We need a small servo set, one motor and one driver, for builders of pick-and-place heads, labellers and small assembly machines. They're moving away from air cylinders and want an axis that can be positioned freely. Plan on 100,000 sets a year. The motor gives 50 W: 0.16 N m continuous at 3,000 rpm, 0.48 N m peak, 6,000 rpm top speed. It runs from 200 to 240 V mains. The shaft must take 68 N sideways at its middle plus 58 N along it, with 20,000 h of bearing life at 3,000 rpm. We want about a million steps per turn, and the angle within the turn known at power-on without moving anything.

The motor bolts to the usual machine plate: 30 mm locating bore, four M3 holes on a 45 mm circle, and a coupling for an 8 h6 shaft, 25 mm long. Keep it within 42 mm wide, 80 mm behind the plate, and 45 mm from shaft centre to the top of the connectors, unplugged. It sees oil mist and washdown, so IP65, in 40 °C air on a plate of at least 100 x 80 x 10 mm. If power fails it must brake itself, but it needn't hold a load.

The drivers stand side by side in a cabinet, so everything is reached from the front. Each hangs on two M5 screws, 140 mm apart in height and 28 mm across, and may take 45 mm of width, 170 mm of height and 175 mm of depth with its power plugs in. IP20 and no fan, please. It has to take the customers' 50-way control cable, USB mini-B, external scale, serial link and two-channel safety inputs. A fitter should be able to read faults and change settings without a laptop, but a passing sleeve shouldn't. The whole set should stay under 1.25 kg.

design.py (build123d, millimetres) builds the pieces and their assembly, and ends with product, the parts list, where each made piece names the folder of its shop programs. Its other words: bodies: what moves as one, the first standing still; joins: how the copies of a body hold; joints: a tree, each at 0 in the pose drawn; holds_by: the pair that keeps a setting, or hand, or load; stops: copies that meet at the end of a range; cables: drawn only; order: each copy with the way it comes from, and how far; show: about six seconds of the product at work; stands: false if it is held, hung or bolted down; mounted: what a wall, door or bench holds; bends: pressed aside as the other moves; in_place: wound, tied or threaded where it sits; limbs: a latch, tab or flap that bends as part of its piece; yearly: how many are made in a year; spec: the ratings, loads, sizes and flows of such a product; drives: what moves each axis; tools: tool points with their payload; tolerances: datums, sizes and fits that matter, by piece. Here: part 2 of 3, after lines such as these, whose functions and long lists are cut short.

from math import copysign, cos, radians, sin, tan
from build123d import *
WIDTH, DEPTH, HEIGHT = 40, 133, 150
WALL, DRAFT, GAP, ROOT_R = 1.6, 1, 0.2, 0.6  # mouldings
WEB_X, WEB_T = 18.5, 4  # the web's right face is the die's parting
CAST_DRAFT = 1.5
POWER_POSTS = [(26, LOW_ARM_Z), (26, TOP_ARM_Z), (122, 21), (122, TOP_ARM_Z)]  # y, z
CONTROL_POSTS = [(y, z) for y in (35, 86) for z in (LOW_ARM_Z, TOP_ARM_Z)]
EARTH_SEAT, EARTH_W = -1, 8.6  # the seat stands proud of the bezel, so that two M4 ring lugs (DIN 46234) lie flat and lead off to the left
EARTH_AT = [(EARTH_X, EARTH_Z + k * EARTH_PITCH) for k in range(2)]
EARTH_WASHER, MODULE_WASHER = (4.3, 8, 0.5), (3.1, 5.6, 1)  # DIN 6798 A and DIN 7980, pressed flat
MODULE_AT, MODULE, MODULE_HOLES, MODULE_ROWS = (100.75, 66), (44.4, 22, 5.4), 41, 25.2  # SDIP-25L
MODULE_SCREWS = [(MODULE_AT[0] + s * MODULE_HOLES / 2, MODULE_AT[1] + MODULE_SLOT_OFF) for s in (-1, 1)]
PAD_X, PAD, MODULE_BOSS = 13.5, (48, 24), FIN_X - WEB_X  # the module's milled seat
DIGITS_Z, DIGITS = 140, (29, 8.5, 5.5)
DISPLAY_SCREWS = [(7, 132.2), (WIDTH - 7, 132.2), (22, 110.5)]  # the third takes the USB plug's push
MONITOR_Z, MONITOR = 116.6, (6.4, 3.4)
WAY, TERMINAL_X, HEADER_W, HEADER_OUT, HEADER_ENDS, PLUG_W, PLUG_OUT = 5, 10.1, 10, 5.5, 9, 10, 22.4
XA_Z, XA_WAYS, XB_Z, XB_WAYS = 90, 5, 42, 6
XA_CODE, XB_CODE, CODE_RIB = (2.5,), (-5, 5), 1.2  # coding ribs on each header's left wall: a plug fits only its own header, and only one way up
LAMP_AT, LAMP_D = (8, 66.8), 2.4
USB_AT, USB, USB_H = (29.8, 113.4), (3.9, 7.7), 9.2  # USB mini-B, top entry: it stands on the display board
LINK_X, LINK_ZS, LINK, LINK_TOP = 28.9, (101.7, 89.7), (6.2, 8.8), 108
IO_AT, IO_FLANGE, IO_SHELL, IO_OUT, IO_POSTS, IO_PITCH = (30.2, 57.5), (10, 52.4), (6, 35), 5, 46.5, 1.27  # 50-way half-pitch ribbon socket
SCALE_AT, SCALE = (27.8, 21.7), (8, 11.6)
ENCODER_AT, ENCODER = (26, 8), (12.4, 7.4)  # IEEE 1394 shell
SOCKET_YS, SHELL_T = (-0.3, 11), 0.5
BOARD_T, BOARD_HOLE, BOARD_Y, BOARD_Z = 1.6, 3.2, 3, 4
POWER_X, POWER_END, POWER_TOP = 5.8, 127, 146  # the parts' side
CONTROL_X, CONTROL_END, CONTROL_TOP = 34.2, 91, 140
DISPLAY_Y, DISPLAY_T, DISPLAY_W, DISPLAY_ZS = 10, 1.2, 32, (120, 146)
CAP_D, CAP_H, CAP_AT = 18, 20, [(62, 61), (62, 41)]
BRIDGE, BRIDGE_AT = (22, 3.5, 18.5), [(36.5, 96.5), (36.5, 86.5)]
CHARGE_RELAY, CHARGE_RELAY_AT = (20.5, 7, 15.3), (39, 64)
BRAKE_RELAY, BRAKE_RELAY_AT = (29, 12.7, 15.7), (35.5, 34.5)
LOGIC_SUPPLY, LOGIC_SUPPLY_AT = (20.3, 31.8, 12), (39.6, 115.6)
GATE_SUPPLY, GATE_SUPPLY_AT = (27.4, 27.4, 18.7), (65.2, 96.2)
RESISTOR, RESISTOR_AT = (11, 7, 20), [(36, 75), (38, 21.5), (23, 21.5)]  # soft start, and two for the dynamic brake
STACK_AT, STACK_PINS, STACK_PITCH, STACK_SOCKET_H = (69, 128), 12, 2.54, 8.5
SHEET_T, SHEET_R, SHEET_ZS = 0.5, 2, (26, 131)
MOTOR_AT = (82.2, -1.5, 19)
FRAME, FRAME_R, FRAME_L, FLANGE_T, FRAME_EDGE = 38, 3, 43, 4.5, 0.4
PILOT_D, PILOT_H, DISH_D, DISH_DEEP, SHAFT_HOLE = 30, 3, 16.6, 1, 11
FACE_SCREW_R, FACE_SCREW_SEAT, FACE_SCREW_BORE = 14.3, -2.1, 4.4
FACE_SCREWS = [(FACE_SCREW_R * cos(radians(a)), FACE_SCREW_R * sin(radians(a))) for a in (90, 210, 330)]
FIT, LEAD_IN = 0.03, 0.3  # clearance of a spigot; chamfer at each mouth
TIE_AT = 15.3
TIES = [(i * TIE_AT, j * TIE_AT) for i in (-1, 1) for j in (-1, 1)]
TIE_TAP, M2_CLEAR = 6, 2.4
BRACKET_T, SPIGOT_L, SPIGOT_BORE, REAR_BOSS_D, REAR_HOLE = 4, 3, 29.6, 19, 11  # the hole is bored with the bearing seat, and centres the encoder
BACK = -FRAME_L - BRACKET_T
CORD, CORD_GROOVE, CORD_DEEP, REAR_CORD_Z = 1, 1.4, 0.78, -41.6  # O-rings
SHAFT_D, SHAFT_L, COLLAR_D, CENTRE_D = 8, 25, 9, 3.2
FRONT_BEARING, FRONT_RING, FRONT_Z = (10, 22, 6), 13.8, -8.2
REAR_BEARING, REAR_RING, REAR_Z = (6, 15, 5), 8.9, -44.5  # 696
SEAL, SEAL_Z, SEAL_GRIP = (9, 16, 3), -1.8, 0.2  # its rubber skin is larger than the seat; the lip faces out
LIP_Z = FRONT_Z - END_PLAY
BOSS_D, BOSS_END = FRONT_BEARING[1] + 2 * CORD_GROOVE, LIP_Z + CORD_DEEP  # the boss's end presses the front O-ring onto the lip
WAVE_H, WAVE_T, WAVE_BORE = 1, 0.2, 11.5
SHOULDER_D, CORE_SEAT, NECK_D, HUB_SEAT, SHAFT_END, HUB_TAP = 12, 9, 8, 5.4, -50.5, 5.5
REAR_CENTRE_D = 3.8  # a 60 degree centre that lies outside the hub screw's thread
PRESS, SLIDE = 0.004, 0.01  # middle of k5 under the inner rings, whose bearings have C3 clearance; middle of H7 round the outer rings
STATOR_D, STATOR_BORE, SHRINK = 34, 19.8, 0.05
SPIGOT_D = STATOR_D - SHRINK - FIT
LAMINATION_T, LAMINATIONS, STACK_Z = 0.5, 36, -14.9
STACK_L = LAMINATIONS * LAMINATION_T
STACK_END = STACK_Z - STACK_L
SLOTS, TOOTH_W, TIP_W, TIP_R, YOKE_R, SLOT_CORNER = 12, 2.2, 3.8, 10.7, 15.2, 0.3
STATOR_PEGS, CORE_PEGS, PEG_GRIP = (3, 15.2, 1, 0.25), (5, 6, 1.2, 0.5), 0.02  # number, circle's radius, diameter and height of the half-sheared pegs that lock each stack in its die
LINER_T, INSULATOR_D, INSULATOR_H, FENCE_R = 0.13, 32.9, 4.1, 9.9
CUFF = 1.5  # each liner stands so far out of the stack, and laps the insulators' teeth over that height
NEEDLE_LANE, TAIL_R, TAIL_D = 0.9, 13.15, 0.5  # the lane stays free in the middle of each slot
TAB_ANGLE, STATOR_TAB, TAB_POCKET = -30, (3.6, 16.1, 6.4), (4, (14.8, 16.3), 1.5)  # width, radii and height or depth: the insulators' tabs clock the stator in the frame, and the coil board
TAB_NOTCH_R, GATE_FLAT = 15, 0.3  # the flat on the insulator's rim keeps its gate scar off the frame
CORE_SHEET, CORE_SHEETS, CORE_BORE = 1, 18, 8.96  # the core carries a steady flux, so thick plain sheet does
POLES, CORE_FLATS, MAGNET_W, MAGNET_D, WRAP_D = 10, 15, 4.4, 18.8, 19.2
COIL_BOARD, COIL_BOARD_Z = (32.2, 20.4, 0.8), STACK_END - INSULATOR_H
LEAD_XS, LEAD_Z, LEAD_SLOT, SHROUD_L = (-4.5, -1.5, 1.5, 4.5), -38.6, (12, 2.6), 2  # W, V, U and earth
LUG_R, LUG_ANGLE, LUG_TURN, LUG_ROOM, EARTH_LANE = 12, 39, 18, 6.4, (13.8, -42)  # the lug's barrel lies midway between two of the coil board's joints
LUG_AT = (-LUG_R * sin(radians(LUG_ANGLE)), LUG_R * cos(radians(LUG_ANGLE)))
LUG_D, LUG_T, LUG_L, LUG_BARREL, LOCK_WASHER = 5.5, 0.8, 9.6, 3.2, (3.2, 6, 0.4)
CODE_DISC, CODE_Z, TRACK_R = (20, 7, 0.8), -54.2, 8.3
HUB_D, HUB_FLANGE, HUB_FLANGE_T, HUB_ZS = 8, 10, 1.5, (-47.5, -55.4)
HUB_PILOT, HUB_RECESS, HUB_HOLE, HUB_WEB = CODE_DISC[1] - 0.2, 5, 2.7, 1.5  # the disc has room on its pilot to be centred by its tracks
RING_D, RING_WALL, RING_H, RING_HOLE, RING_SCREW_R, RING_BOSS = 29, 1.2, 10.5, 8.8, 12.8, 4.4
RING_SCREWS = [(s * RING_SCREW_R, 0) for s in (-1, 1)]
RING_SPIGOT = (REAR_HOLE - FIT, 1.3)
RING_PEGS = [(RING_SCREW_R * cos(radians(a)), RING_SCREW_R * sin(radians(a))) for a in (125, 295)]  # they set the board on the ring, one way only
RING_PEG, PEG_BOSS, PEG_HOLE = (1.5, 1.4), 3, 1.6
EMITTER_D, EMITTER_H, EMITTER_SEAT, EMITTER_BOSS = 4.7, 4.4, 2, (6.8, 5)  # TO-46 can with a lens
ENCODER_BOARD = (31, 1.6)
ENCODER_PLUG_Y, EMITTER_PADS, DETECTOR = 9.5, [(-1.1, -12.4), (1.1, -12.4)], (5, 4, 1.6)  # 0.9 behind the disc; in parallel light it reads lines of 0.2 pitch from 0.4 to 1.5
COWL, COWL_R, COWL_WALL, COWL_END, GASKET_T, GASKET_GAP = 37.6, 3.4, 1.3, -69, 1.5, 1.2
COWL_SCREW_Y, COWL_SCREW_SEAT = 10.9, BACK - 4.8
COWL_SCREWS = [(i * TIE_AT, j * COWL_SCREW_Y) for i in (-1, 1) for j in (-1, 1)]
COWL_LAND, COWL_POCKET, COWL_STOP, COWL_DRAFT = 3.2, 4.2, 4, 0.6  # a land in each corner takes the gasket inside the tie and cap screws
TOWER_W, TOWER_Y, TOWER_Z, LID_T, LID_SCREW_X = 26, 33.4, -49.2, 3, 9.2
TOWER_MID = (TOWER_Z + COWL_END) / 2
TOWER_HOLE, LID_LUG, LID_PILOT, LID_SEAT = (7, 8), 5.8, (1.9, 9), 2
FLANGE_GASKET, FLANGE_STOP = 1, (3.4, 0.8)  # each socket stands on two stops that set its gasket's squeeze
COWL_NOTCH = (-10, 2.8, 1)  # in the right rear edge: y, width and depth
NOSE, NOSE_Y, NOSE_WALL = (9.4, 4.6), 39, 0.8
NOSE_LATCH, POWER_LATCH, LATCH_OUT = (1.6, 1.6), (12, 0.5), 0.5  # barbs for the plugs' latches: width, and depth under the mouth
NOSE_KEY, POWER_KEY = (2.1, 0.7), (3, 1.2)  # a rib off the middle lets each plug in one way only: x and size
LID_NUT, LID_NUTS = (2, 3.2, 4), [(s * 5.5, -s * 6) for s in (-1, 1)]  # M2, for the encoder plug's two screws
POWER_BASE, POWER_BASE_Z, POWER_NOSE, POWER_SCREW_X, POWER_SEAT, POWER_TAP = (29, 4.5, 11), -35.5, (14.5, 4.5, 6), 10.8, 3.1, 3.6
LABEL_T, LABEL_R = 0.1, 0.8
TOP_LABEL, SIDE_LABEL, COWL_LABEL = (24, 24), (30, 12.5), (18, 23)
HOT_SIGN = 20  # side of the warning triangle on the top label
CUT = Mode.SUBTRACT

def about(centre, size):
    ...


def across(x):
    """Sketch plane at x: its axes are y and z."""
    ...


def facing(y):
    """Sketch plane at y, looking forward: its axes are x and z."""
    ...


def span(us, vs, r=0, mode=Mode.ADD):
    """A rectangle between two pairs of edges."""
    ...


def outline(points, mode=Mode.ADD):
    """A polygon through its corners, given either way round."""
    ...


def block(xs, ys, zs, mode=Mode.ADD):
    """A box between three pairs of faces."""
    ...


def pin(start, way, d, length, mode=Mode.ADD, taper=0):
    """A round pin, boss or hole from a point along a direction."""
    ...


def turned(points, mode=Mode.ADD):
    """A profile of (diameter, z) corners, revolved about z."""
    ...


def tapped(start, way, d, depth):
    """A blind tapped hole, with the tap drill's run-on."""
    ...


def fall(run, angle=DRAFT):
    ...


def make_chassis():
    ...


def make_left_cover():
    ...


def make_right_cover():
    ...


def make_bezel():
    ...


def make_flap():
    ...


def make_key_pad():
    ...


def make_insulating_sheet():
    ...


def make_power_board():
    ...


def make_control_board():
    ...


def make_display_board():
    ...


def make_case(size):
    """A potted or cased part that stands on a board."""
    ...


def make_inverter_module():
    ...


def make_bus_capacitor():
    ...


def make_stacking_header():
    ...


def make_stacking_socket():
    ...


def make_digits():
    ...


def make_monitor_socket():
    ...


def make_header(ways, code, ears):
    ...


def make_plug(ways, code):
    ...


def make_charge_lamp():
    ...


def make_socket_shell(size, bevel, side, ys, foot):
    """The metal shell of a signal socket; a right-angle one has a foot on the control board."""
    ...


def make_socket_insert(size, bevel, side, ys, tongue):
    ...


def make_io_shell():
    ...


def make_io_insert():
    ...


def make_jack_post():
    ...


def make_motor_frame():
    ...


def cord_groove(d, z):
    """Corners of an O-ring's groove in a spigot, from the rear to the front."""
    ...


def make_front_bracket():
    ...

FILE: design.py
def rear_bracket_body(stock=0.0):
    """Plate, spigot and bearing boss as cast; stock stands on the seating face and the back."""
    nose, boss_end, floor = SPIGOT_L - FRAME_L, REAR_Z + REAR_BEARING[2], -FRAME_L
    with BuildPart() as bracket:
        with BuildSketch(Plane.XY.offset(stock - FRAME_L)):
            RectangleRounded(FRAME, FRAME, FRAME_R)
        extrude(amount=-BRACKET_T - 2 * stock, taper=CAST_DRAFT)
        turned([(0, -FRAME_L), (SPIGOT_D, -FRAME_L), *cord_groove(SPIGOT_D, REAR_CORD_Z), (SPIGOT_D, nose - LEAD_IN), (SPIGOT_D - 2 * LEAD_IN, nose), (0, nose)])
        turned([(SPIGOT_BORE + 0.4, nose), (SPIGOT_BORE, floor), (0, floor), (0, nose)], CUT)
        turned([(0, floor), (REAR_BOSS_D + 0.4, floor), (REAR_BOSS_D, boss_end), (0, boss_end)])
        pin((*LUG_AT, floor), (0, 0, 1), LUG_ROOM, boss_end - floor, CUT, taper=-CAST_DRAFT)  # room for the earth screw
    return bracket.part


def make_rear_bracket():
    seat, boss_end, c = REAR_BEARING[1] + SLIDE, REAR_Z + REAR_BEARING[2], LEAD_IN
    with BuildPart() as bracket:
        add(rear_bracket_body())
        turned([(0, boss_end), (seat + 2 * c, boss_end), (seat, boss_end - c), (seat, REAR_Z - WAVE_H), (REAR_HOLE, REAR_Z - WAVE_H), (REAR_HOLE, BACK), (0, BACK)], CUT)
        pin((*LUG_AT, BACK), (0, 0, 1), 3, BRACKET_T, CUT)
        for x, y in TIES:
            pin((x, y, BACK), (0, 0, 1), M2_CLEAR, BRACKET_T, CUT)
        for x, y in (*COWL_SCREWS, *RING_SCREWS):
            pin((x, y, BACK), (0, 0, 1), 2, BRACKET_T, CUT)
    return bracket.part


def cap_mouth():
    """The outline inside the cap's rim, which steps round the screws in each corner."""
    with BuildSketch() as mouth_face:
        Rectangle(COWL - 2 * COWL_WALL, COWL - 2 * COWL_WALL)
        for x, y in COWL_SCREWS:
            span((x - copysign(COWL_LAND, x), copysign(COWL, x)), (y - copysign(COWL_LAND, y), copysign(COWL, y)), COWL_LAND, CUT)
        fillet([v for v in vertices() if max(abs(v.X), abs(v.Y)) > COWL / 2 - COWL_WALL - 0.01], ROOT_R)
    return mouth_face.sketch


def corner_slots(width, mode=Mode.ADD):
    """A slot in each corner, from the cap screw to the tie screw."""
    with Locations([(x, (y + tie_y) / 2) for (x, y), (_, tie_y) in zip(COWL_SCREWS, TIES)]):
        SlotCenterToCenter(TIE_AT - COWL_SCREW_Y, width, rotation=90, mode=mode)


def cap_room():
    """The room inside the cap, and the recesses for the tie screws' heads."""
    rim, mouth_face = BACK - GASKET_GAP, cap_mouth()
    with BuildPart() as room:
        with BuildSketch(Plane.XY.offset(rim)):
            add(mouth_face)
        extrude(amount=COWL_END + WALL - rim, taper=COWL_DRAFT)
        for x, y in TIES:
            pin((x, y, rim), (0, 0, -1), COWL_POCKET + 0.1, GASKET_GAP, taper=DRAFT)
    return room.part


def tower_mouth(mode=Mode.ADD):
    """The outline inside the tower's rim, about its middle, with a lug for each screw."""
    with BuildSketch(mode=Mode.PRIVATE) as mouth_face:
        RectangleRounded(TOWER_W - 2 * WALL, TOWER_Z - COWL_END - 2 * WALL, 1)
        with GridLocations(2 * LID_SCREW_X + 4, 1, 2, 1):
            SlotCenterToCenter(4, LID_LUG, mode=CUT)
    add(mouth_face.sketch, mode=mode)


def make_encoder_cap():
    rim, roof = BACK - GASKET_GAP, COWL / 2
    seat, room = TOWER_Y - LID_T, cap_room()
    with BuildPart() as cap:
        with BuildSketch(Plane.XY.offset(rim)):
            RectangleRounded(COWL, COWL, COWL_R)
        extrude(amount=COWL_END - rim, taper=COWL_DRAFT)
        with BuildSketch(facing(seat)):  # socket tower
            half, lean = TOWER_W / 2, fall(TOWER_Z - COWL_END, COWL_DRAFT)
            outline([(-half, TOWER_Z), (lean - half, COWL_END), (half - lean, COWL_END), (half, TOWER_Z)])
        extrude(amount=seat - roof + 1)
        add(room, mode=CUT)
        fillet(cap.edges().filter_by_position(Axis.Z, *about(COWL_END + WALL, 0.01)), ROOT_R - 0.2)
        with BuildSketch(facing(seat)):
            with Locations((0, TOWER_MID)):
                tower_mouth()
        extrude(amount=seat - roof, taper=COWL_DRAFT, mode=CUT)
        block(about(0, TOWER_HOLE[0]), (roof - 2, roof + 1), about(TOWER_MID - 2, TOWER_HOLE[1]), CUT)
        for s in (-1, 1):
            pin((s * LID_SCREW_X, seat, TOWER_MID), (0, -1, 0), *LID_PILOT, CUT, taper=COWL_DRAFT)
        with BuildSketch(Plane.XY.offset(COWL_SCREW_SEAT)):  # the screws lie sunk in pockets from behind
            corner_slots(COWL_POCKET)
        extrude(amount=COWL_END - COWL_SCREW_SEAT, taper=-COWL_DRAFT, mode=CUT)
        with BuildSketch(Plane.XY.offset(COWL_END + COWL_NOTCH[2])):
            span((TIE_AT, COWL), about(*COWL_NOTCH[:2]))
        extrude(amount=-COWL_NOTCH[2], taper=-DRAFT, mode=CUT)
        for x, y in COWL_SCREWS:  # stops that bear on the bracket and set the gasket's squeeze
            pin((x, y, rim), (0, 0, 1), COWL_STOP, GASKET_GAP)
            pin((x, y, COWL_SCREW_SEAT), (0, 0, 1), M2_CLEAR - 0.1, BACK - COWL_SCREW_SEAT, CUT)
    return cap.part


def make_cap_gasket():
    mouth_face = cap_mouth()
    with BuildPart() as gasket:
        with BuildSketch():
            RectangleRounded(COWL - 0.2, COWL - 0.2, COWL_R - 0.1)
            add(mouth_face, mode=CUT)
            corner_slots(COWL_POCKET + 0.1, CUT)
        extrude(amount=GASKET_T)
    return gasket.part


def flange_screws(x, seat, top):
    """Under a socket's flange: two stops, with the screws' holes and counterbores."""
    for s in (-1, 1):
        pin((s * x, 0, 0), (0, 1, 0), *FLANGE_STOP)
        pin((s * x, 0, 0), (0, 1, 0), M2_CLEAR, top, CUT)
        pin((s * x, seat, 0), (0, 1, 0), 4.5, top, CUT)


def keyed_nose(size, ys, key, latch):
    """A socket's nose: its wall, a polarising rib inside, and a barb on each long face."""
    with BuildPart() as nose:
        with BuildSketch(facing(ys[0])):
            RectangleRounded(*size, 1)
            RectangleRounded(size[0] - 2 * NOSE_WALL, size[1] - 2 * NOSE_WALL, 0.4, mode=CUT)
            span(about(*key), (-size[1] / 2, key[1] + NOSE_WALL - size[1] / 2))
        extrude(amount=ys[0] - ys[1])
        with BuildSketch(across(0)):
            top = ys[1] - latch[1]
            for s in (-1, 1):
                outline([(top, s * size[1] / 2), (top - 1, s * (size[1] / 2 + LATCH_OUT)), (top - 1.4, s * (size[1] / 2 + LATCH_OUT)), (top - 1.4, s * size[1] / 2)])
        extrude(amount=latch[0] / 2, both=True)
    return nose.part


def make_power_socket():
    """Stands on y = 0; the earth pin is the longest, and meets first."""
    wide, high, long = POWER_BASE
    with BuildPart() as socket:
        with BuildSketch(facing(FLANGE_STOP[1])):
            RectangleRounded(wide, long, 1.5)
        extrude(amount=FLANGE_STOP[1] - high)
        add(keyed_nose(POWER_NOSE[::2], (high, high + POWER_NOSE[1]), POWER_KEY, POWER_LATCH))
        for x in LEAD_XS:
            pin((x, high, 0), (0, 1, 0), 1, POWER_NOSE[1] - (0.5 if x == LEAD_XS[-1] else 1.3))
        with BuildSketch(facing(FLANGE_STOP[1])):  # a shroud round the leads' crimps lines the frame's slot
            with Locations((0, LEAD_Z - POWER_BASE_Z)):
                SlotOverall(LEAD_SLOT[0] - 0.6, LEAD_SLOT[1] - 0.6)
        extrude(amount=FLANGE_STOP[1] + SHROUD_L)
        flange_screws(POWER_SCREW_X, POWER_SEAT, high)
    return socket.part


def make_power_gasket():
    with BuildPart() as gasket:
        with BuildSketch(facing(FLANGE_STOP[1] / 2)):
            RectangleRounded(POWER_BASE[0] - 0.2, POWER_BASE[2] - 0.2, 1.4)
            with Locations((0, LEAD_Z - POWER_BASE_Z)):
                SlotOverall(*LEAD_SLOT, mode=CUT)
            with GridLocations(2 * POWER_SCREW_X, 1, 2, 1):
                Circle(FLANGE_STOP[0] / 2 + GAP, mode=CUT)
        extrude(amount=FLANGE_GASKET / 2, both=True)
    return gasket.part


def make_encoder_socket():
    """Its flange is the tower's lid; stands on y = 0."""
    with BuildPart() as socket:
        block(about(0, TOWER_W - 0.2), (FLANGE_STOP[1], LID_T), about(0, TOWER_Z - COWL_END))
        chamfer(socket.edges().group_by(Axis.Y)[-1], 0.3)
        add(keyed_nose(NOSE, (LID_T, LID_T + NOSE_Y - TOWER_Y), NOSE_KEY, NOSE_LATCH))
        for x, z in LID_NUTS:  # blind bosses
            pin((x, FLANGE_STOP[1], z), (0, -1, 0), LID_NUT[1] + 1, LID_NUT[2] - 1)
            pin((x, LID_T, z), (0, -1, 0), LID_NUT[1] - 0.06, LID_NUT[2], CUT)
        for k in range(-2, 3):
            pin((1.4 * k, -2, 0), (0, 1, 0), 0.5, LID_T + 6)
        flange_screws(LID_SCREW_X, LID_SEAT, LID_T)
    return socket.part


def make_lid_gasket():
    with BuildPart() as gasket:
        with BuildSketch(facing(FLANGE_STOP[1] / 2)):
            Rectangle(TOWER_W - 0.4, TOWER_Z - COWL_END - 0.2)
            tower_mouth(CUT)
            with GridLocations(2 * LID_SCREW_X, 1, 2, 1):
                Circle(FLANGE_STOP[0] / 2 + GAP / 2, mode=CUT)
        extrude(amount=FLANGE_GASKET / 2, both=True)
    return gasket.part


def make_label(size):
    with BuildPart() as label:
        with BuildSketch():
            RectangleRounded(*size, LABEL_R)
        extrude(amount=LABEL_T)
    return label.part


def make_top_label():
    return make_label(TOP_LABEL)


def make_side_label():
    return make_label(SIDE_LABEL)


def make_cap_label():
    return make_label(COWL_LABEL)


def make_hot_sign():
    """A yellow triangle; its black print is drawn as openings, through which the dark label shows."""
    half = HOT_SIGN / 2
    high = half * tan(radians(60)) / 2
    with BuildPart() as sign:
        with BuildSketch():
            outline([(-half, -high), (half, -high), (0, high)])
            fillet(vertices(), LABEL_R)
            span(about(0, 9), (-6.4, -5.4), mode=CUT)
            for x in (-2.4, 0, 2.4):  # heat rising from the surface
                wave = [(x + 0.4, -4.2), (x - 0.4, -2.4), (x + 0.4, -0.6), (x - 0.4, 1.2)]
                outline([*((u - 0.45, v) for u, v in wave), *((u + 0.45, v) for u, v in wave[::-1])], CUT)
        extrude(amount=LABEL_T)
    return sign.part


# ================================================================ motor: stator, all
def slot_corners(inset=0.0, mouth_r=STATOR_BORE / 2 - 1):
    """One slot, between the tooth on +y and the next one clockwise."""
    half = radians(180 / SLOTS)
    yoke = YOKE_R - inset
    side = [(TIP_W / 2, mouth_r), (TIP_W / 2, TIP_R + inset), (TOOTH_W / 2 + inset, TIP_R + inset), (TOOTH_W / 2 + inset, yoke)]
    other = [(-x * cos(2 * half) + y * sin(2 * half), x * sin(2 * half) + y * cos(2 * half)) for x, y in side[::-1]]
    return [*side, (yoke * tan(half), yoke), *other]


def slot_face(**opening):
    with BuildSketch() as slot:
        outline(slot_corners(**opening))
        fillet([v for v in slot.vertices() if Vector(v).length > TIP_R + LINER_T / 2 and (not opening or Vector(v).length > YOKE_R)], SLOT_CORNER)
    return slot.sketch


def interlock(pegs, thickness):
    """Half-sheared pegs on a lamination: each stands in the pit of the next sheet."""
    count, r, d, high = pegs
    for place in PolarLocations(r, count, 90).local_locations:
        x, y, _ = place.position
        pin((x, y, thickness), (0, 0, 1), d + PEG_GRIP, high)
        pin((x, y, 0), (0, 0, 1), d, high, CUT)


def make_stator_lamination():
    slot = slot_face()
    with BuildPart() as lamination:
        with BuildSketch():
            Circle(STATOR_D / 2)
            Circle(STATOR_BORE / 2, mode=CUT)
            with PolarLocations(0, SLOTS):
                add(slot, mode=CUT)
        extrude(amount=LAMINATION_T)
        interlock(STATOR_PEGS, LAMINATION_T)
    return lamination.part


def make_slot_liner():
    """After winding its two long edges are folded over each other across the slot's mouth, and shut the coils in."""
    with BuildPart() as liner:
        with BuildSketch():
            add(slot_face(mouth_r=TIP_R - LINER_T))
            outline(slot_corners(LINER_T)[1:-1], CUT)
        extrude(amount=STACK_L + 2 * CUFF)
    return liner.part


def make_end_insulator():
    count, r, d, high = STATOR_PEGS
    with BuildPart() as insulator:
        with BuildSketch():
            Circle(INSULATOR_D / 2)
            span((INSULATOR_D / 2 - GATE_FLAT, INSULATOR_D), about(0, INSULATOR_D), mode=CUT)
        extrude(amount=INSULATOR_H, taper=DRAFT / 2)
        with BuildSketch():
            RegularPolygon(YOKE_R, SLOTS, major_radius=False, rotation=180 / SLOTS)
        extrude(amount=INSULATOR_H, mode=CUT)
        with PolarLocations(0, SLOTS):
            block(about(0, TOOTH_W), (FENCE_R, YOKE_R), (0, CUFF))
            block(about(0, TIP_W - 0.2), (FENCE_R, TIP_R), (0, INSULATOR_H - 1))
        with PolarLocations(r, count, 90):  # pits for the stack's pegs
            Cylinder(d / 2 + 0.1, 2 * (high + 0.1), mode=CUT)
        with Locations(Location((0, 0, 0), (0, 0, TAB_ANGLE))):
            block(about(0, STATOR_TAB[0]), (YOKE_R, STATOR_TAB[1]), (INSULATOR_H, STATOR_TAB[2]))
    return insulator.part


def make_coil():
    """Round the tooth on +y, about the stack's middle."""
    window = (TOOTH_W + 2 * LINER_T, STACK_L + 2 * CUFF)
    with BuildPart() as coil:
        for r in (TIP_R + LINER_T + 0.01, YOKE_R - LINER_T - 0.01):
            build = r * tan(radians(180 / SLOTS)) - (NEEDLE_LANE + window[0]) / 2
            with BuildSketch(facing(r)):
                RectangleRounded(window[0] + 2 * build, window[1] + 2 * build, build)
        loft()
        block(about(0, window[0]), (0, STATOR_D), about(0, window[1]), CUT)
        pin((0, TAIL_R, -window[1] / 2), (0, 0, -1), TAIL_D, INSULATOR_H - CUFF)  # tinned tail; the coil's other end runs on to its neighbour
    return coil.part


def make_coil_board():
    with BuildPart() as board:
        with BuildSketch():
            Circle(COIL_BOARD[0] / 2)
            Circle(COIL_BOARD[1] / 2, mode=CUT)
            with Locations(Location((0, 0, 0), (0, 0, TAB_ANGLE))):
                span(about(0, TAB_POCKET[0]), (TAB_NOTCH_R, STATOR_D), 0.5, CUT)
        extrude(amount=COIL_BOARD[2])
    return board.part


def make_earth_lug():
    """A crimp ring terminal; its barrel points along -x."""
    with BuildPart() as lug:
        with BuildSketch():
            Circle(LUG_D / 2)
            span((-LUG_L, 0), about(0, 2.4))
            Circle(LOCK_WASHER[0] / 2, mode=CUT)
        extrude(amount=LUG_T)
        pin((-LUG_L / 2, 0, LUG_BARREL / 2 + 0.1), (-1, 0, 0), LUG_BARREL, LUG_L / 2)
    return lug.part


# ================================================================ motor: rotor and encoder
SHAFT_STEPS = [(SHAFT_D, SHAFT_L), (COLLAR_D, PILOT_H), (FRONT_BEARING[0] + PRESS, FRONT_Z + FRONT_BEARING[2] + LEAD_IN), (SHOULDER_D, FRONT_Z), (CORE_SEAT, STACK_Z), (NECK_D, STACK_END),
               (REAR_BEARING[0] + PRESS, REAR_Z + REAR_BEARING[2]), (HUB_SEAT - SLIDE, REAR_Z - 0.5)]  # diameter, and where it starts


def shaft_profile():
    """Corners from the tip to the encoder end; every step but the front bearing's shoulder has a lead-in."""
    c, points = LEAD_IN, []
    ends = [z for _, z in SHAFT_STEPS[1:]] + [SHAFT_END]
    for (d, start), end in zip(SHAFT_STEPS, ends):
        if start > FRONT_Z:
            points += [(d - 2 * c, start), (d, start - c), (d, end)]
        elif d == SHOULDER_D:
            points += [(d, start), (d, end)]
        elif start == REAR_Z + REAR_BEARING[2]:  # its lead-in runs down to the hub's seat
            points += [(d, start), (d, end + c)]
        else:
            points += [(d, start), (d, end + c), (d - 2 * c, end)]
    return points


def make_shaft():
    with BuildPart() as shaft:
        turned([(0, SHAFT_L - CENTRE_D / 2 / tan(radians(30))), (CENTRE_D, SHAFT_L), *shaft_profile(), (REAR_CENTRE_D, SHAFT_END), (0, SHAFT_END + REAR_CENTRE_D / 2 / tan(radians(30)))])
        tapped((0, 0, SHAFT_END), (0, 0, 1), 2.5, HUB_TAP)
    return shaft.part


def make_rotor_lamination():
    with BuildPart() as lamination:
        with BuildSketch():
            RegularPolygon(CORE_FLATS / 2, POLES, major_radius=False, rotation=0)
            fillet(vertices(), SLOT_CORNER)
            Circle(CORE_BORE / 2, mode=CUT)
        extrude(amount=CORE_SHEET)
        interlock(CORE_PEGS, CORE_SHEET)
    return lamination.part


def make_magnet():
    with BuildPart() as magnet:
        with BuildSketch():
            Circle(MAGNET_D / 2)
            span(about(0, MAGNET_W), (CORE_FLATS / 2, MAGNET_D), mode=Mode.INTERSECT)
        extrude(amount=STACK_L)
    return magnet.part


def make_encoder_hub():
    front, back = HUB_ZS
    with BuildPart() as hub:
        turned([(HUB_SEAT + 2 * LEAD_IN, front), (HUB_D, front), (HUB_D, CODE_Z + HUB_FLANGE_T), (HUB_FLANGE, CODE_Z + HUB_FLANGE_T), (HUB_FLANGE, CODE_Z), (HUB_PILOT, CODE_Z), (HUB_PILOT, back),
                (HUB_RECESS, back), (HUB_RECESS, SHAFT_END - HUB_WEB), (HUB_HOLE, SHAFT_END - HUB_WEB), (HUB_HOLE, SHAFT_END), (HUB_SEAT, SHAFT_END), (HUB_SEAT, front - LEAD_IN)])
    return hub.part


def make_encoder_ring():  # stands on z = 0, the emitter on -y
    spigot, long = RING_SPIGOT
    with BuildPart() as ring:
        pin((0, 0, 0), (0, 0, 1), RING_D, RING_H, taper=DRAFT)
        pin((0, 0, RING_WALL), (0, 0, 1), RING_D - 2 * RING_WALL - 0.3, RING_H, CUT, taper=-DRAFT)
        turned([(0, 0), (spigot, 0), (spigot, LEAD_IN - long), (spigot - 2 * LEAD_IN, -long), (0, -long)])
        pin((0, 0, -long), (0, 0, 1), RING_HOLE, RING_WALL + long, CUT, taper=-DRAFT)
        for x, y in RING_SCREWS:
            pin((x, y, 0), (0, 0, 1), RING_BOSS + 0.3, RING_H, taper=DRAFT)
            pin((x, y, 0), (0, 0, 1), M2_CLEAR - 0.1, RING_H, CUT, taper=-COWL_DRAFT)
        for x, y in RING_PEGS:
            pin((x, y, RING_WALL), (0, 0, 1), PEG_BOSS, RING_H - RING_WALL, taper=DRAFT)
            pin((x, y, RING_H), (0, 0, 1), *RING_PEG)
            chamfer(ring.edges(Select.LAST).sort_by(Axis.Z)[-1], LEAD_IN)
        pin((0, -TRACK_R, RING_WALL), (0, 0, 1), EMITTER_BOSS[0], EMITTER_BOSS[1] - RING_WALL, taper=DRAFT)
        pin((0, -TRACK_R, EMITTER_SEAT), (0, 0, 1), EMITTER_D + 0.1, EMITTER_H, CUT)
        block(about(0, 3), (-TRACK_R - EMITTER_BOSS[0] / 2 - GAP, 1 - TRACK_R), (RING_WALL, EMITTER_BOSS[1]), CUT)  # way for its leads
    return ring.part


def make_emitter():
    with BuildPart() as emitter:
        turned([(0, 0), (EMITTER_D, 0), (EMITTER_D, EMITTER_H - 1), (0, EMITTER_H - 1)])
        pin((0, 0, EMITTER_H - 1), (0, 0, 1), EMITTER_D - 0.7, 1)
        fillet(emitter.edges().sort_by(Axis.Z)[-1], 0.9)
    return emitter.part


def make_encoder_board():
    with BuildPart() as board:
        with BuildSketch():
            Circle(ENCODER_BOARD[0] / 2)
            with Locations(RING_SCREWS):
                Circle(M2_CLEAR / 2, mode=CUT)
            with Locations(RING_PEGS[1]):  # a round hole beside the detector and a slot opposite
                Circle(PEG_HOLE / 2, mode=CUT)
            with Locations(RING_PEGS[0]):
                SlotCenterToCenter(0.6, PEG_HOLE, rotation=120, mode=CUT)
            with Locations(COWL_SCREWS):  # room for the cap's corner lands
                Circle(COWL_LAND + 0.7, mode=CUT)
        extrude(amount=ENCODER_BOARD[1])
    return board.part


# ================================================================ standard parts
def make_ring(bore, d, height):
    with BuildPart() as ring:
        turned([(bore, 0), (d, 0), (d, height), (bore, height)])
    return ring.part


def make_outer_ring(size, inner):
    _, d, b = size
    shield = d - 0.4 * (d - inner)
    with BuildPart() as ring:
        turned([(shield, 0), (d, 0), (d, b), (shield, b), (shield, b - 0.3), (inner + 0.1, b - 0.3), (inner + 0.1, b / 2 + 0.5), (inner - 0.4, b / 2), (inner + 0.1, b / 2 - 0.5), (inner + 0.1, 0.3), (shield, 0.3)])
    return ring.part


def make_inner_ring(size, d):
    bore, _, b = size
    with BuildPart() as ring:
        turned([(bore, 0), (d, 0), (d, b / 2 - 0.5), (d - 0.5, b / 2), (d, b / 2 + 0.5), (d, b), (bore, b)])
    return ring.part


def make_oil_seal():
    bore, d, b = SEAL[0], SEAL[1] + SEAL_GRIP, SEAL[2]
    with BuildPart() as seal:
        turned([(d, 0), (d, b), (bore + 0.8, b), (bore - 0.2, 0.9), (bore + 0.8, 0.4), (bore + 1.8, 0.4), (bore + 2.2, b - 0.9), (d - 1.8, b - 0.9), (d - 1.8, 0)])
    return seal.part


def make_wave_washer():
    r, rise = REAR_BEARING[1] / 2 - 0.1, WAVE_H - WAVE_T
    with BuildPart() as washer:
        with BuildSketch(Plane.XZ):
            wave = [(-r, rise), (-WAVE_BORE / 2, rise), (-1, 0), (1, 0), (WAVE_BORE / 2, rise), (r, rise)]
            outline([*wave, *((x, z + WAVE_T) for x, z in wave[::-1])])
        extrude(amount=r, both=True)
        turned([(WAVE_BORE, -1), (2 * r, -1), (2 * r, 2), (WAVE_BORE, 2)], Mode.INTERSECT)
    return washer.part


def make_o_ring(bore):
    with BuildPart() as ring:
        Torus((bore + CORD) / 2, CORD / 2)
    return ring.part


def make_pan_screw(d, length, pointed=False):
    head, high = {2: (4, 1.6), 2.2: (4.2, 1.8), 3: (5.6, 2.4), 4: (8, 3.1)}[d]
    tip = [(0.2 * d, -length), (d, 0.8 * d - length)] if pointed else [(0.76 * d, -length), (d, 0.12 * d - length)]
    with BuildPart() as screw:
        turned([(0, -length), *tip, (d, 0), (head, 0), (head, 0.45 * high), (0.85 * head, 0.8 * high), (0.6 * head, high), (0, high)])
        for size in ((0.55 * head, 0.12 * head), (0.12 * head, 0.55 * head)):
            block(about(0, size[0]), about(0, size[1]), (0.4 * high, high), CUT)
    return screw.part


def make_cap_screw(d, length):
    head, key = {2: (3.8, 1.5), 2.5: (4.5, 2)}[d]
    with BuildPart() as screw:
        turned([(0, -length), (0.76 * d, -length), (d, 0.12 * d - length), (d, 0), (head, 0), (head, 0.9 * d), (head - 0.16 * d, d), (0, d)])
        with BuildSketch(Plane.XY.offset(d)):
            RegularPolygon(key / 2, 6, major_radius=False)
        extrude(amount=-0.55 * d, mode=CUT)
    return screw.part


def make_button_screw(d, length):
    head, high, key = {3: (5.7, 1.65, 2)}[d]
    with BuildPart() as screw:
        turned([(0, -length), (0.76 * d, -length), (d, 0.12 * d - length), (d, 0), (head, 0), (head, 0.15 * high), (0.91 * head, 0.4 * high), (0.7 * head, 0.75 * high), (0.45 * head, high), (0, high)])
        with BuildSketch(Plane.XY.offset(high)):
            RegularPolygon(key / 2, 6, major_radius=False)
        extrude(amount=-0.35 * d, mode=CUT)
    return screw.part


# ================================================================ places
MOTOR = Location(MOTOR_AT, (90, 0, 0))
SOCKETS = {"USB": (USB, 1.1, Axis.X, (DISPLAY_Y - USB_H, DISPLAY_Y), 0, (0.9, 5)), "Link": (LINK, 1.4, Axis.X, SOCKET_YS, CONTROL_X - LINK_X, (1.4, 5)),
           "Scale": (SCALE, 1.8, Axis.Y, SOCKET_YS, CONTROL_X - SCALE_AT[0], (2, 7)), "Encoder": (ENCODER, 2.4, Axis.X, SOCKET_YS, CONTROL_X - ENCODER_AT[0], (7, 1.6))}


def on_power(y, z, lift=0):
    return Location(Plane((POWER_X + lift, y, z), (0, 1, 0), (1, 0, 0)))


def on_control(y, z, lift=0):
    return Location(Plane((CONTROL_X - lift, y, z), (0, -1, 0), (-1, 0, 0)))


def on_display(x, z, lift=0):
    return Location(Plane((x, DISPLAY_Y - lift, z), (1, 0, 0), (0, -1, 0)))


def in_face(x, z):
    return Location((x, 0, z))


def head_to(at, way):
    """A screw's place: its seat, and the way that its head looks."""
    return Location(Plane(at, z_dir=way))


def axial(z, turn=0):
    return MOTOR * Location((0, 0, z), (0, 0, turn))


def rearward(z):
    """On the axis, facing the motor's rear, with y still up."""
    return MOTOR * Location((0, 0, z), (0, 180, 0))


if __name__ == "__main__":
    UP, AFT, LEFT, RIGHT, FRONT = (0, 1, 0), (0, 0, -1), (-1, 0, 0), (1, 0, 0), (0, -1, 0)
    shell = {name: make_socket_shell(*form, foot) for name, (*form, foot, _) in SOCKETS.items()}
    insert = {name: make_socket_insert(*form, tongue_size) for name, (*form, _, tongue_size) in SOCKETS.items()}
    board_screw, module_screw, earth_screw, tapping_screw = make_pan_screw(3, 8), make_pan_screw(3, 12), make_pan_screw(4, 8), make_pan_screw(2.2, 6.5, True)
    face_screw, tie_screw, cap_screw = make_cap_screw(2, 5), make_cap_screw(2, 20), make_cap_screw(2, 8)
    socket_screw, ring_screw, lid_screw = make_pan_screw(2, 6), make_pan_screw(2, 16), make_pan_screw(2.2, 9.5, True)
    earth_washer, module_washer, lid_nut = make_ring(*EARTH_WASHER), make_ring(*MODULE_WASHER), make_ring(*LID_NUT)
    capacitor, bridge, resistor, jack_post = make_bus_capacitor(), make_case(BRIDGE), make_case(RESISTOR), make_jack_post()
    stator_lamination, rotor_lamination, insulator = make_stator_lamination(), make_rotor_lamination(), make_end_insulator()
    liner, coil, magnet = make_slot_liner(), make_coil(), make_magnet()
    board_back = BACK - RING_H - ENCODER_BOARD[1]
    cap_side = Plane((COWL / 2, 0, BACK - GASKET_GAP), (0, 0, -1), (1, 0, 0)).rotated((0, COWL_DRAFT, 0))
    assembly = Compound(children=[
        Location() * make_chassis(),  # Chassis-1
        Location() * make_left_cover(),  # Left cover-1
        Location() * make_right_cover(),  # Right cover-1
        Location() * make_bezel(),  # Bezel-1
        Location() * make_flap(),  # Flap-1
        Location() * make_key_pad(),  # Key pad-1
        on_power(0, 0, WEB_X - WEB_T - SHEET_T - POWER_X) * make_insulating_sheet(),  # Insulating sheet-1
        on_power(0, 0, -BOARD_T) * make_power_board(),  # Power board-1

        on_power(*MODULE_AT) * make_inverter_module(),  # Inverter module-1
        *[on_power(*at) * capacitor for at in CAP_AT],  # Bus capacitor
        *[on_power(*at) * bridge for at in BRIDGE_AT],  # Rectifier
        *[on_power(*at) * resistor for at in RESISTOR_AT],  # Power resistor
        on_power(*CHARGE_RELAY_AT) * make_case(CHARGE_RELAY),  # Charge relay-1
        on_power(*BRAKE_RELAY_AT) * make_case(BRAKE_RELAY),  # Dynamic brake relay-1
        on_power(*LOGIC_SUPPLY_AT) * make_case(LOGIC_SUPPLY),  # Logic supply-1
        on_power(*GATE_SUPPLY_AT) * make_case(GATE_SUPPLY),  # Gate supply-1
        on_power(*STACK_AT) * make_stacking_header(),  # Stacking header-1
        in_face(TERMINAL_X, XA_Z) * make_header(XA_WAYS, XA_CODE, True),  # Supply header-1
        in_face(TERMINAL_X, XB_Z) * make_header(XB_WAYS, XB_CODE, False),  # Motor header-1
        in_face(TERMINAL_X, XA_Z) * make_plug(XA_WAYS, XA_CODE),  # Supply plug-1
        in_face(TERMINAL_X, XB_Z) * make_plug(XB_WAYS, XB_CODE),  # Motor plug-1
        in_face(*LAMP_AT) * make_charge_lamp(),  # Charge lamp-1
        on_control(0, 0, -BOARD_T) * make_control_board(),  # Control board-1
        on_control(*STACK_AT) * make_stacking_socket(),  # Stacking socket-1
        in_face(*USB_AT) * shell["USB"],  # USB socket-1
        in_face(*USB_AT) * insert["USB"],  # USB socket insert-1
        *[in_face(LINK_X, z) * shell["Link"] for z in LINK_ZS],  # Link socket
        *[in_face(LINK_X, z) * insert["Link"] for z in LINK_ZS],  # Link socket insert
        in_face(*IO_AT) * make_io_shell(),  # IO socket-1
        in_face(*IO_AT) * make_io_insert(),  # IO socket insert-1
        *[head_to((IO_AT[0], 0.3, z), FRONT) * jack_post for z in about(IO_AT[1], IO_POSTS)],  # Jack post
        in_face(*SCALE_AT) * shell["Scale"],  # Scale socket-1
        in_face(*SCALE_AT) * insert["Scale"],  # Scale socket insert-1
        in_face(*ENCODER_AT) * shell["Encoder"],  # Feedback socket-1
        in_face(*ENCODER_AT) * insert["Encoder"],  # Feedback socket insert-1
        on_display(0, 0, -DISPLAY_T) * make_display_board(),  # Display board-1
        on_display(WIDTH / 2, DIGITS_Z) * make_digits(),  # Display-1
        on_display(WIDTH / 2, MONITOR_Z) * make_monitor_socket(),  # Monitor socket-1
        *[head_to((x, DISPLAY_Y + DISPLAY_T, z), UP) * tapping_screw for x, z in DISPLAY_SCREWS],  # Tapping screw
        *[head_to((POWER_X - BOARD_T, y, z), LEFT) * board_screw for y, z in POWER_POSTS],  # Board screw
        *[head_to((CONTROL_X + BOARD_T, y, z), RIGHT) * board_screw for y, z in CONTROL_POSTS],  # Board screw
        *[head_to((PAD_X - MODULE[2], y, z), LEFT) * module_washer for y, z in MODULE_SCREWS],  # Module washer
        *[head_to((PAD_X - MODULE[2] - MODULE_WASHER[2], y, z), LEFT) * module_screw for y, z in MODULE_SCREWS],  # Module screw
        *[head_to((x, EARTH_SEAT, z), FRONT) * earth_washer for x, z in EARTH_AT],  # Earth washer
        *[head_to((x, EARTH_SEAT - EARTH_WASHER[2], z), FRONT) * earth_screw for x, z in EARTH_AT],  # Earth screw
        MOTOR * make_motor_frame(),  # Motor frame-1
        MOTOR * make_front_bracket(),  # Front bracket-1
        MOTOR * make_rear_bracket(),  # Rear bracket-1
        *[axial(STACK_Z - (k + 1) * LAMINATION_T) * stator_lamination for k in range(LAMINATIONS)],  # Stator lamination
        *[axial(STACK_END - CUFF, k * 360 / SLOTS) * liner for k in range(SLOTS)],  # Slot liner
        axial(STACK_Z) * insulator,  # End insulator-1
        rearward(STACK_END) * insulator,  # End insulator-2
        *[axial(STACK_Z - STACK_L / 2, k * 360 / SLOTS) * coil for k in range(SLOTS)],  # Stator coil
        rearward(COIL_BOARD_Z) * make_coil_board(),  # Coil board-1
        MOTOR * make_shaft(),  # Shaft-1
        *[rearward(STACK_Z - k * CORE_SHEET) * rotor_lamination for k in range(CORE_SHEETS)],  # Rotor lamination
        *[axial(STACK_END, k * 360 / POLES) * magnet for k in range(POLES)],  # Rotor magnet
        axial(STACK_END) * make_ring(MAGNET_D, WRAP_D, STACK_L),  # Magnet wrap-1
        axial(FRONT_Z) * make_inner_ring(FRONT_BEARING, FRONT_RING),  # Front bearing inner ring-1
        axial(FRONT_Z) * make_outer_ring(FRONT_BEARING, FRONT_RING),  # Front bearing outer ring-1
        axial(REAR_Z) * make_inner_ring(REAR_BEARING, REAR_RING),  # Rear bearing inner ring-1
        axial(REAR_Z) * make_outer_ring(REAR_BEARING, REAR_RING),  # Rear bearing outer ring-1
        rearward(SEAL_Z + SEAL[2]) * make_oil_seal(),  # Oil seal-1
        axial(REAR_Z - WAVE_H) * make_wave_washer(),  # Wave washer-1
        axial((LIP_Z + BOSS_END) / 2) * make_o_ring(22.4),  # Front O-ring-1
        axial(REAR_CORD_Z) * make_o_ring(32.4),  # Rear O-ring-1
        *[MOTOR * Location((x, y, FACE_SCREW_SEAT)) * face_screw for x, y in FACE_SCREWS],  # Face screw, thread lock
        *[MOTOR * head_to((x, y, BACK), AFT) * tie_screw for x, y in TIES],  # Tie screw, thread lock
        MOTOR * Location((*LUG_AT, -FRAME_L), (0, 0, LUG_ANGLE + LUG_TURN)) * make_earth_lug(),  # Earth lug-1
        MOTOR * Location((*LUG_AT, -FRAME_L + LUG_T)) * make_ring(*LOCK_WASHER),  # Lock washer-1
        MOTOR * Location((*LUG_AT, -FRAME_L + LUG_T + LOCK_WASHER[2])) * make_button_screw(3, 5),  # Lug screw-1
        rearward(BACK) * make_encoder_ring(),  # Encoder ring-1
        rearward(BACK) * Location((0, -TRACK_R, EMITTER_SEAT)) * make_emitter(),  # Encoder emitter-1
        MOTOR * make_encoder_hub(),  # Encoder hub-1
        rearward(CODE_Z) * make_ring(CODE_DISC[1], CODE_DISC[0], CODE_DISC[2]),  # Encoder disc-1
        rearward(SHAFT_END - HUB_WEB) * make_cap_screw(2.5, 6),  # Hub screw, thread lock-1
        rearward(BACK - RING_H) * make_encoder_board(),  # Encoder board-1
        MOTOR * Location((0, -TRACK_R, BACK - RING_H)) * make_case(DETECTOR),  # Encoder detector-1
        *[MOTOR * head_to((x, y, board_back), AFT) * ring_screw for x, y in RING_SCREWS],  # Encoder screw, thread lock
        axial(BACK - (GASKET_GAP + GASKET_T) / 2) * make_cap_gasket(),  # Cap gasket-1
        MOTOR * make_encoder_cap(),  # Encoder cap-1
        *[MOTOR * head_to((x, y, COWL_SCREW_SEAT), AFT) * cap_screw for x, y in COWL_SCREWS],  # Cap screw, thread lock
        MOTOR * Location((0, TOWER_Y - LID_T, TOWER_MID)) * make_encoder_socket(),  # Encoder socket-1
        *[MOTOR * head_to((x, TOWER_Y - LID_NUT[2], TOWER_MID + z), UP) * lid_nut for x, z in LID_NUTS],  # Encoder socket nut
        MOTOR * Location((0, TOWER_Y - LID_T, TOWER_MID)) * make_lid_gasket(),  # Encoder socket gasket-1
        *[MOTOR * head_to((s * LID_SCREW_X, TOWER_Y - LID_T + LID_SEAT, TOWER_MID), UP) * lid_screw for s in (-1, 1)],  # Lid screw
        MOTOR * Location((0, FRAME / 2, POWER_BASE_Z)) * make_power_socket(),  # Power socket-1
        MOTOR * Location((0, FRAME / 2, POWER_BASE_Z)) * make_power_gasket(),  # Power socket gasket-1
        *[MOTOR * head_to((s * POWER_SCREW_X, FRAME / 2 + POWER_SEAT, POWER_BASE_Z), UP) * socket_screw for s in (-1, 1)],  # Socket screw, thread lock
        MOTOR * head_to((0, FRAME / 2, -17.5), UP) * make_top_label(),  # Top label-1
        MOTOR * Location(Plane((0, FRAME / 2 + LABEL_T, -17.5), RIGHT, UP)) * make_hot_sign(),  # Hot sign-1
        MOTOR * Location(Plane((FRAME / 2, 0, -21.5), AFT, RIGHT)) * make_side_label(),  # Side label-1
        MOTOR * Location(cap_side) * Location((10.7, 0, 0)) * make_cap_label(),  # Cap label-1
    ])


# ================================================================ product
def copies(name, count, first=1):
    return [f"{name}-{k}" for k in range(first, first + count)]


def made(name, material, finish, **more):
    return {name: {"folder": name.lower().replace(" ", "_"), "material": material, "finish": finish, **more}}


def bought(name, what, finish=None, material=None, grams=None, **more):
    given = {"finish": finish, "material": material, "grams": grams}
    return {name: {"bought": what, **{k: v for k, v in given.items() if v}, **more}}


def socket_unit(name, what, grams, **more):
    return bought(name, what, "nickel", "brass", grams, **more) | bought(f"{name} insert", what, BLACK, "PBT-GF30", 0.3)


def put(names, way, travel, **more):
    return {"put": [names] if isinstance(names, str) else names, "from": way, "travel": travel, **more}


def in_motor(x, y, z):
    return [MOTOR_AT[0] + x, MOTOR_AT[1] - z, MOTOR_AT[2] + y]


def motor_lead(d, finish, *points):
    """A lead inside the motor, through (point, direction) pairs in the motor's coordinates."""
    return {"d": d, "finish": finish, "through": [["frame", in_motor(*at), [way[0], -way[2], way[1]]] for at, way in points]}


def round_boss(r, angle, z):
    """A point of a lead that runs round the rear bearing's boss, and its direction; the angle is from the top, by way of the left side."""
    s, c = sin(radians(angle)), cos(radians(angle))
    return (-r * s, r * c, z), (-c, -s, 0)


def to_socket(x):
    """Where a lead's crimp contact enters the power socket."""
    return (x, FRAME / 2 - SHROUD_L, LEAD_Z), (0, 1, 0)


BLACK, ALLOY = "#1b1a18 plastic", "aluminium A380"
FORE, REAR, WEST, EAST, ABOVE = [0, -1, 0], [0, 1, 0], [-1, 0, 0], [1, 0, 0], [0, 0, 1]
STATOR_CORE, ROTOR_CORE = copies("Stator lamination", LAMINATIONS), copies("Rotor lamination", CORE_SHEETS)
LINERS, COILS, MAGNETS = copies("Slot liner", SLOTS), copies("Stator coil", SLOTS), copies("Rotor magnet", POLES)
POWER_PARTS = ["Inverter module-1", *copies("Bus capacitor", 2), *copies("Rectifier", 2), *copies("Power resistor", 3), "Charge relay-1", "Dynamic brake relay-1", "Logic supply-1", "Gate supply-1", "Stacking header-1",
               "Supply header-1", "Motor header-1", "Charge lamp-1"]
SIGNAL_SOCKETS = [("Link socket", 1), ("Link socket", 2), ("IO socket", 1), ("Scale socket", 1), ("Feedback socket", 1)]
FRONT_RINGS, REAR_RINGS = (["Front bearing inner ring-1", "Front bearing outer ring-1"], ["Rear bearing inner ring-1", "Rear bearing outer ring-1"])
BOARD_FACE, ENCODER_FACE = COIL_BOARD_Z - COIL_BOARD[2], BACK - RING_H
LUG_WAY = (-cos(radians(LUG_ANGLE + LUG_TURN)), -sin(radians(LUG_ANGLE + LUG_TURN)), 0)
ENCODER_SOCKET = "sealed encoder socket with flange, keyed, with latch barbs and two M2 nuts, 5 ways"

product = {
    "name": "AC servo motor and driver",
    "yearly": 100000,
    "pieces": {
        **made("Chassis", ALLOY, "#171715 paint"),
        **made("Left cover", "PC-ABS V0", BLACK),
        **made("Right cover", "PC-ABS V0", BLACK),
        **made("Bezel", "PC-ABS V0", "#ecebe6 plastic"),
        **made("Flap", "PC", "#121210 plastic", flexible=True),
        **made("Key pad", "silicone", "grey plastic"),
        **made("Insulating sheet", "PC V0", "#d8d8d0 plastic"),
        **made("Power board", "FR4", "green plastic"),
        **made("Control board", "FR4", "green plastic"),
        **made("Display board", "FR4", "green plastic"),
        **made("Motor frame", ALLOY, "aluminium"),
        **made("Front bracket", ALLOY, "aluminium"),
        **made("Rear bracket", ALLOY, "aluminium"),
        **made("Stator lamination", "electrical steel M400-50A", "steel"),
        **made("Rotor lamination", "steel DC01", "steel"),
        **made("End insulator", "PBT-GF30 V0", "#e6e0cc plastic"),
        **made("Coil board", "FR4", "green plastic"),
        **made("Shaft", "steel C45", "steel"),
        **made("Encoder hub", "aluminium 6061-T6", "aluminium"),
        **made("Encoder ring", "PBT-GF30", BLACK),
        **made("Encoder board", "FR4", "green plastic"),
        **made("Encoder cap", "PBT-GF30 V0", BLACK),
        **made("Cap gasket", "rubber NBR", "black rubber"),
        **made("Top label", "PET", "#4f4a55 plastic"),
        **made("Side label", "PET", "#d4d4da plastic"),
        **made("Cap label", "PET", "#c4c2c0 plastic"),
        **bought("Hot sign", "self-adhesive hot-surface warning sign ISO 7010-W017, 20 a side", "#f2c500 plastic", "PET"),
        **bought("Inverter module", "IGBT inverter module STGIPS10C60-H, 600 V 10 A", BLACK, "epoxy", 13),
        **bought("Bus capacitor", "electrolytic capacitor 68 uF 450 V, 18 x 20", "#20242e plastic", "aluminium", 8),
        **bought("Rectifier", "bridge rectifier GBU6K, 800 V 6 A", BLACK, "epoxy", 4),
        **bought("Power resistor", "wire-wound resistor with a 133 C thermal fuse in a ceramic case, 22 ohm 5 W", "#e8e6e0 plastic", "ceramic", 4),
        **bought("Charge relay", "relay G5NB, 250 V 5 A", BLACK, "PBT-GF30", 4),
        **bought("Dynamic brake relay", "relay G2RL-2, 250 V 8 A", BLACK, "PBT-GF30", 12),
        **bought("Logic supply", "isolated DC/DC converter TRI10-1211, 15 V to 5 V 10 W", BLACK, "PBT-GF30", 16),
        **bought("Gate supply", "potted AC/DC converter TMG07115, 230 V to 15 V 7 W", BLACK, "PBT-GF30", 26),
        **bought("Stacking header", "board stacking header 2 x 12, 2.54 pitch", BLACK, "PBT-GF30", 3),
        **bought("Stacking socket", "board socket 2 x 12, 2.54 pitch", BLACK, "PBT-GF30", 2),
        **bought("Supply header", "terminal header, polarised, coding A, 5 ways, 5 mm pitch, 300 V 15 A", BLACK, "PA6-GF30", 6),
        **bought("Motor header", "terminal header, polarised, coding B, 6 ways, 5 mm pitch, 300 V 15 A", BLACK, "PA6-GF30", 7),
        **bought("Supply plug", "spring terminal plug, polarised, coding A, 5 ways, 5 mm pitch, 300 V 15 A", BLACK, "PA6-GF30", 9),
        **bought("Motor plug", "spring terminal plug, polarised, coding B, 6 ways, 5 mm pitch, 300 V 15 A", BLACK, "PA6-GF30", 11),
        **bought("Charge lamp", "red LED indicator in a right-angle holder, 2 V 2 mA", "#401410 plastic", "PC", 0.3),
        **socket_unit("USB socket", "USB mini-B socket, top entry, through-hole", 1),
        **socket_unit("Link socket", "industrial mini I/O socket, 8 ways", 1.5),
        **socket_unit("IO socket", "half-pitch ribbon socket, 50 ways", 16,
                      threads=[{"male": False, "d": 2.5, "pitch": 0.45, "from": [0, 0.3, z], "to": [0, 6.3, z]} for z in about(0, IO_POSTS)]),
        **socket_unit("Scale socket", "shielded socket, 10 ways", 2.5),
        **socket_unit("Feedback socket", "IEEE 1394 socket, 6 ways", 3),
        **bought("Jack post", "jack post M2.5 x 4", "brass", "brass", 0.4, threads=[{"male": True, "d": 2.5, "pitch": 0.45, "from": [0, 0, 0], "to": [0, 0, -4]}]),
        **bought("Display", "LED display, 6 digits of 7 segments, common cathode", "#3a1412 plastic", "epoxy", 2),
        **bought("Monitor socket", "wire-to-board socket, 3 ways, 1.25 pitch", "#e6e0cc plastic", "PA6", 0.3),
        **bought("Tapping screw", "TAPPING 2.2x6.5"),
        **bought("Board screw", "ISO7045 M3x8"),
        **bought("Module screw", "ISO7045 M3x12"),
        **bought("Module washer", "spring lock washer DIN 7980, M3", "zinc steel", "spring steel"),
        **bought("Earth washer", "toothed lock washer DIN 6798 A 4.3", "zinc steel", "spring steel"),
        **bought("Earth screw", "ISO7045 M4x8", "#1f7a3c paint"),
        **bought("Slot liner", "aramid and polyester slot paper 0.13, class F", "#e8dcb0 plastic", "card", 0.05),
        **bought("Stator coil", "enamelled copper wire 0.3, class F, 64 turns", "copper", "copper", 2.1),
        **bought("Rotor magnet", "NdFeB magnet N42SH, 18 x 4.4 x 1.9", "nickel", "steel", 1),
        **bought("Magnet wrap", "resin-bonded glass tape 0.2", "#c9c48a plastic", "fabric", 0.4),
        **bought("Front bearing inner ring", "BEARING 6900"),
        **bought("Front bearing outer ring", "BEARING 6900"),
        **bought("Rear bearing inner ring", "BEARING 696"),
        **bought("Rear bearing outer ring", "BEARING 696"),
        **bought("Oil seal", "rotary shaft seal 9 x 16 x 3", "black rubber", "rubber NBR", 0.6),
        **bought("Wave washer", "bearing preload wave washer 11.5 x 14.8 x 0.2, free height 1.8", "blackened steel", "spring steel", 0.1, flexible=True),
        **bought("Front O-ring", "ORING 22.4x1"),
        **bought("Rear O-ring", "ORING 32.4x1"),
        **bought("Face screw, thread lock", "ISO4762 M2x5", "blackened steel"),
        **bought("Tie screw, thread lock", "ISO4762 M2x20", "zinc steel"),
        **bought("Earth lug", "crimp ring terminal M3, 0.75 mm2", "tin", "brass"),
        **bought("Lock washer", "toothed lock washer DIN 6798 A 3.2", "zinc steel", "spring steel"),
        **bought("Lug screw", "ISO7380 M3x5"),
        **bought("Encoder emitter", "point-source infrared emitter with collimating lens, TO-46, 850 nm, within 1.5 degrees, 1.5 V 20 mA", "nickel", "steel", 0.3),
        **bought("Encoder detector", "phased photodiode array with reticle, sine and cosine of three nonius tracks, 3.3 V", "#303848 plastic", "epoxy"),
        **bought("Encoder disc", "glass code disc 20 x 7 x 0.8, nonius tracks of 256, 255 and 240 lines", "clear", "glass", 0.6),
        **bought("Hub screw, thread lock", "ISO4762 M2.5x6"),
        **bought("Encoder screw, thread lock", "ISO7045 M2x16"),
        **bought("Cap screw, thread lock", "ISO4762 M2x8", "zinc steel"),
        **bought("Socket screw, thread lock", "ISO7045 M2x6"),
        **bought("Lid screw", "TAPPING 2.2x9.5"),
        **bought("Encoder socket", ENCODER_SOCKET, BLACK, "PBT-GF30", 3),
        **bought("Encoder socket nut", ENCODER_SOCKET, "nickel", "brass", 0.2),
        **bought("Encoder socket gasket", "flange gasket 1 thick, sold with the encoder socket", "black rubber", "rubber NBR"),
        **bought("Power socket", "sealed motor socket with flange, keyed, with latch barbs, 4 crimp contacts, 250 V 3 A", BLACK, "PBT-GF30", 3),
        **bought("Power socket gasket", "flange gasket 1 thick, sold with the motor socket", "black rubber", "rubber NBR"),
    },
    "bodies": {
        "frame": ["Chassis-1", "Motor frame-1"],
        "rotor": ["Shaft-1", *ROTOR_CORE, *MAGNETS, "Magnet wrap-1", FRONT_RINGS[0], REAR_RINGS[0], "Encoder hub-1", "Encoder disc-1", "Hub screw, thread lock-1"],
        "flap": ["Flap-1"],
    },
    "joins": [
        ["Left cover-1", "Chassis-1", "snap"], ["Right cover-1", "Left cover-1", "snap"], ["Bezel-1", "Left cover-1", "snap"], ["Bezel-1", "Right cover-1", "snap"],
        ["Supply plug-1", "Supply header-1", "snap"], ["Motor plug-1", "Motor header-1", "snap"],
        ["Insulating sheet-1", "Chassis-1", "glue"],
        *[[part, "Power board-1", "solder"] for part in POWER_PARTS],
        *[[f"{name}-{k}", "Control board-1", "solder"] for name, k in [*SIGNAL_SOCKETS, ("Stacking socket", 1)]],
        ["Display-1", "Display board-1", "solder"], ["Monitor socket-1", "Display board-1", "solder"], ["USB socket-1", "Display board-1", "solder"],
        # each core leaves its die as one stack, every sheet pressed onto the pegs of the last
        *[[a, b, "press"] for core in (STATOR_CORE, ROTOR_CORE) for a, b in zip(core, core[1:])],
        # the stator's glue is the varnish that fixes liners, insulators, coils and board, and its press in the frame a shrink fit
        *[[lamination, "Motor frame-1", "press"] for lamination in STATOR_CORE],
        *[[liner_copy, STATOR_CORE[0], "glue"] for liner_copy in LINERS],
        ["End insulator-1", STATOR_CORE[0], "glue"], ["End insulator-2", STATOR_CORE[-1], "glue"],
        *[[coil_copy, "End insulator-2", "glue"] for coil_copy in COILS],
        # the coils' tails and their solder stand 0.5 over the board at most: the earth lug and its low-headed screw lie behind them
        ["Coil board-1", "End insulator-2", "glue"], *[[coil_copy, "Coil board-1", "solder"] for coil_copy in COILS],
        *[[lamination, "Shaft-1", "press"] for lamination in ROTOR_CORE],
        *[[magnet_copy, lamination, "glue"] for magnet_copy in MAGNETS for lamination in (ROTOR_CORE[0], ROTOR_CORE[-1])],
        *[["Magnet wrap-1", magnet_copy, "glue"] for magnet_copy in MAGNETS],
        # each bearing is pressed onto the shaft by its inner ring, over retaining compound, which holds the front ring against an inward push
        [FRONT_RINGS[0], "Shaft-1", "press"], [REAR_RINGS[0], "Shaft-1", "press"], ["Oil seal-1", "Front bracket-1", "press"],
        ["Encoder disc-1", "Encoder hub-1", "glue"], ["Encoder emitter-1", "Encoder ring-1", "glue"], ["Encoder detector-1", "Encoder board-1", "solder"],
        *[[nut, "Encoder socket-1", "press"] for nut in copies("Encoder socket nut", 2)],  # knurled inserts, as the socket is sold
        ["Top label-1", "Motor frame-1", "glue"], ["Hot sign-1", "Top label-1", "glue"], ["Side label-1", "Motor frame-1", "glue"], ["Cap label-1", "Encoder cap-1", "glue"],
    ],
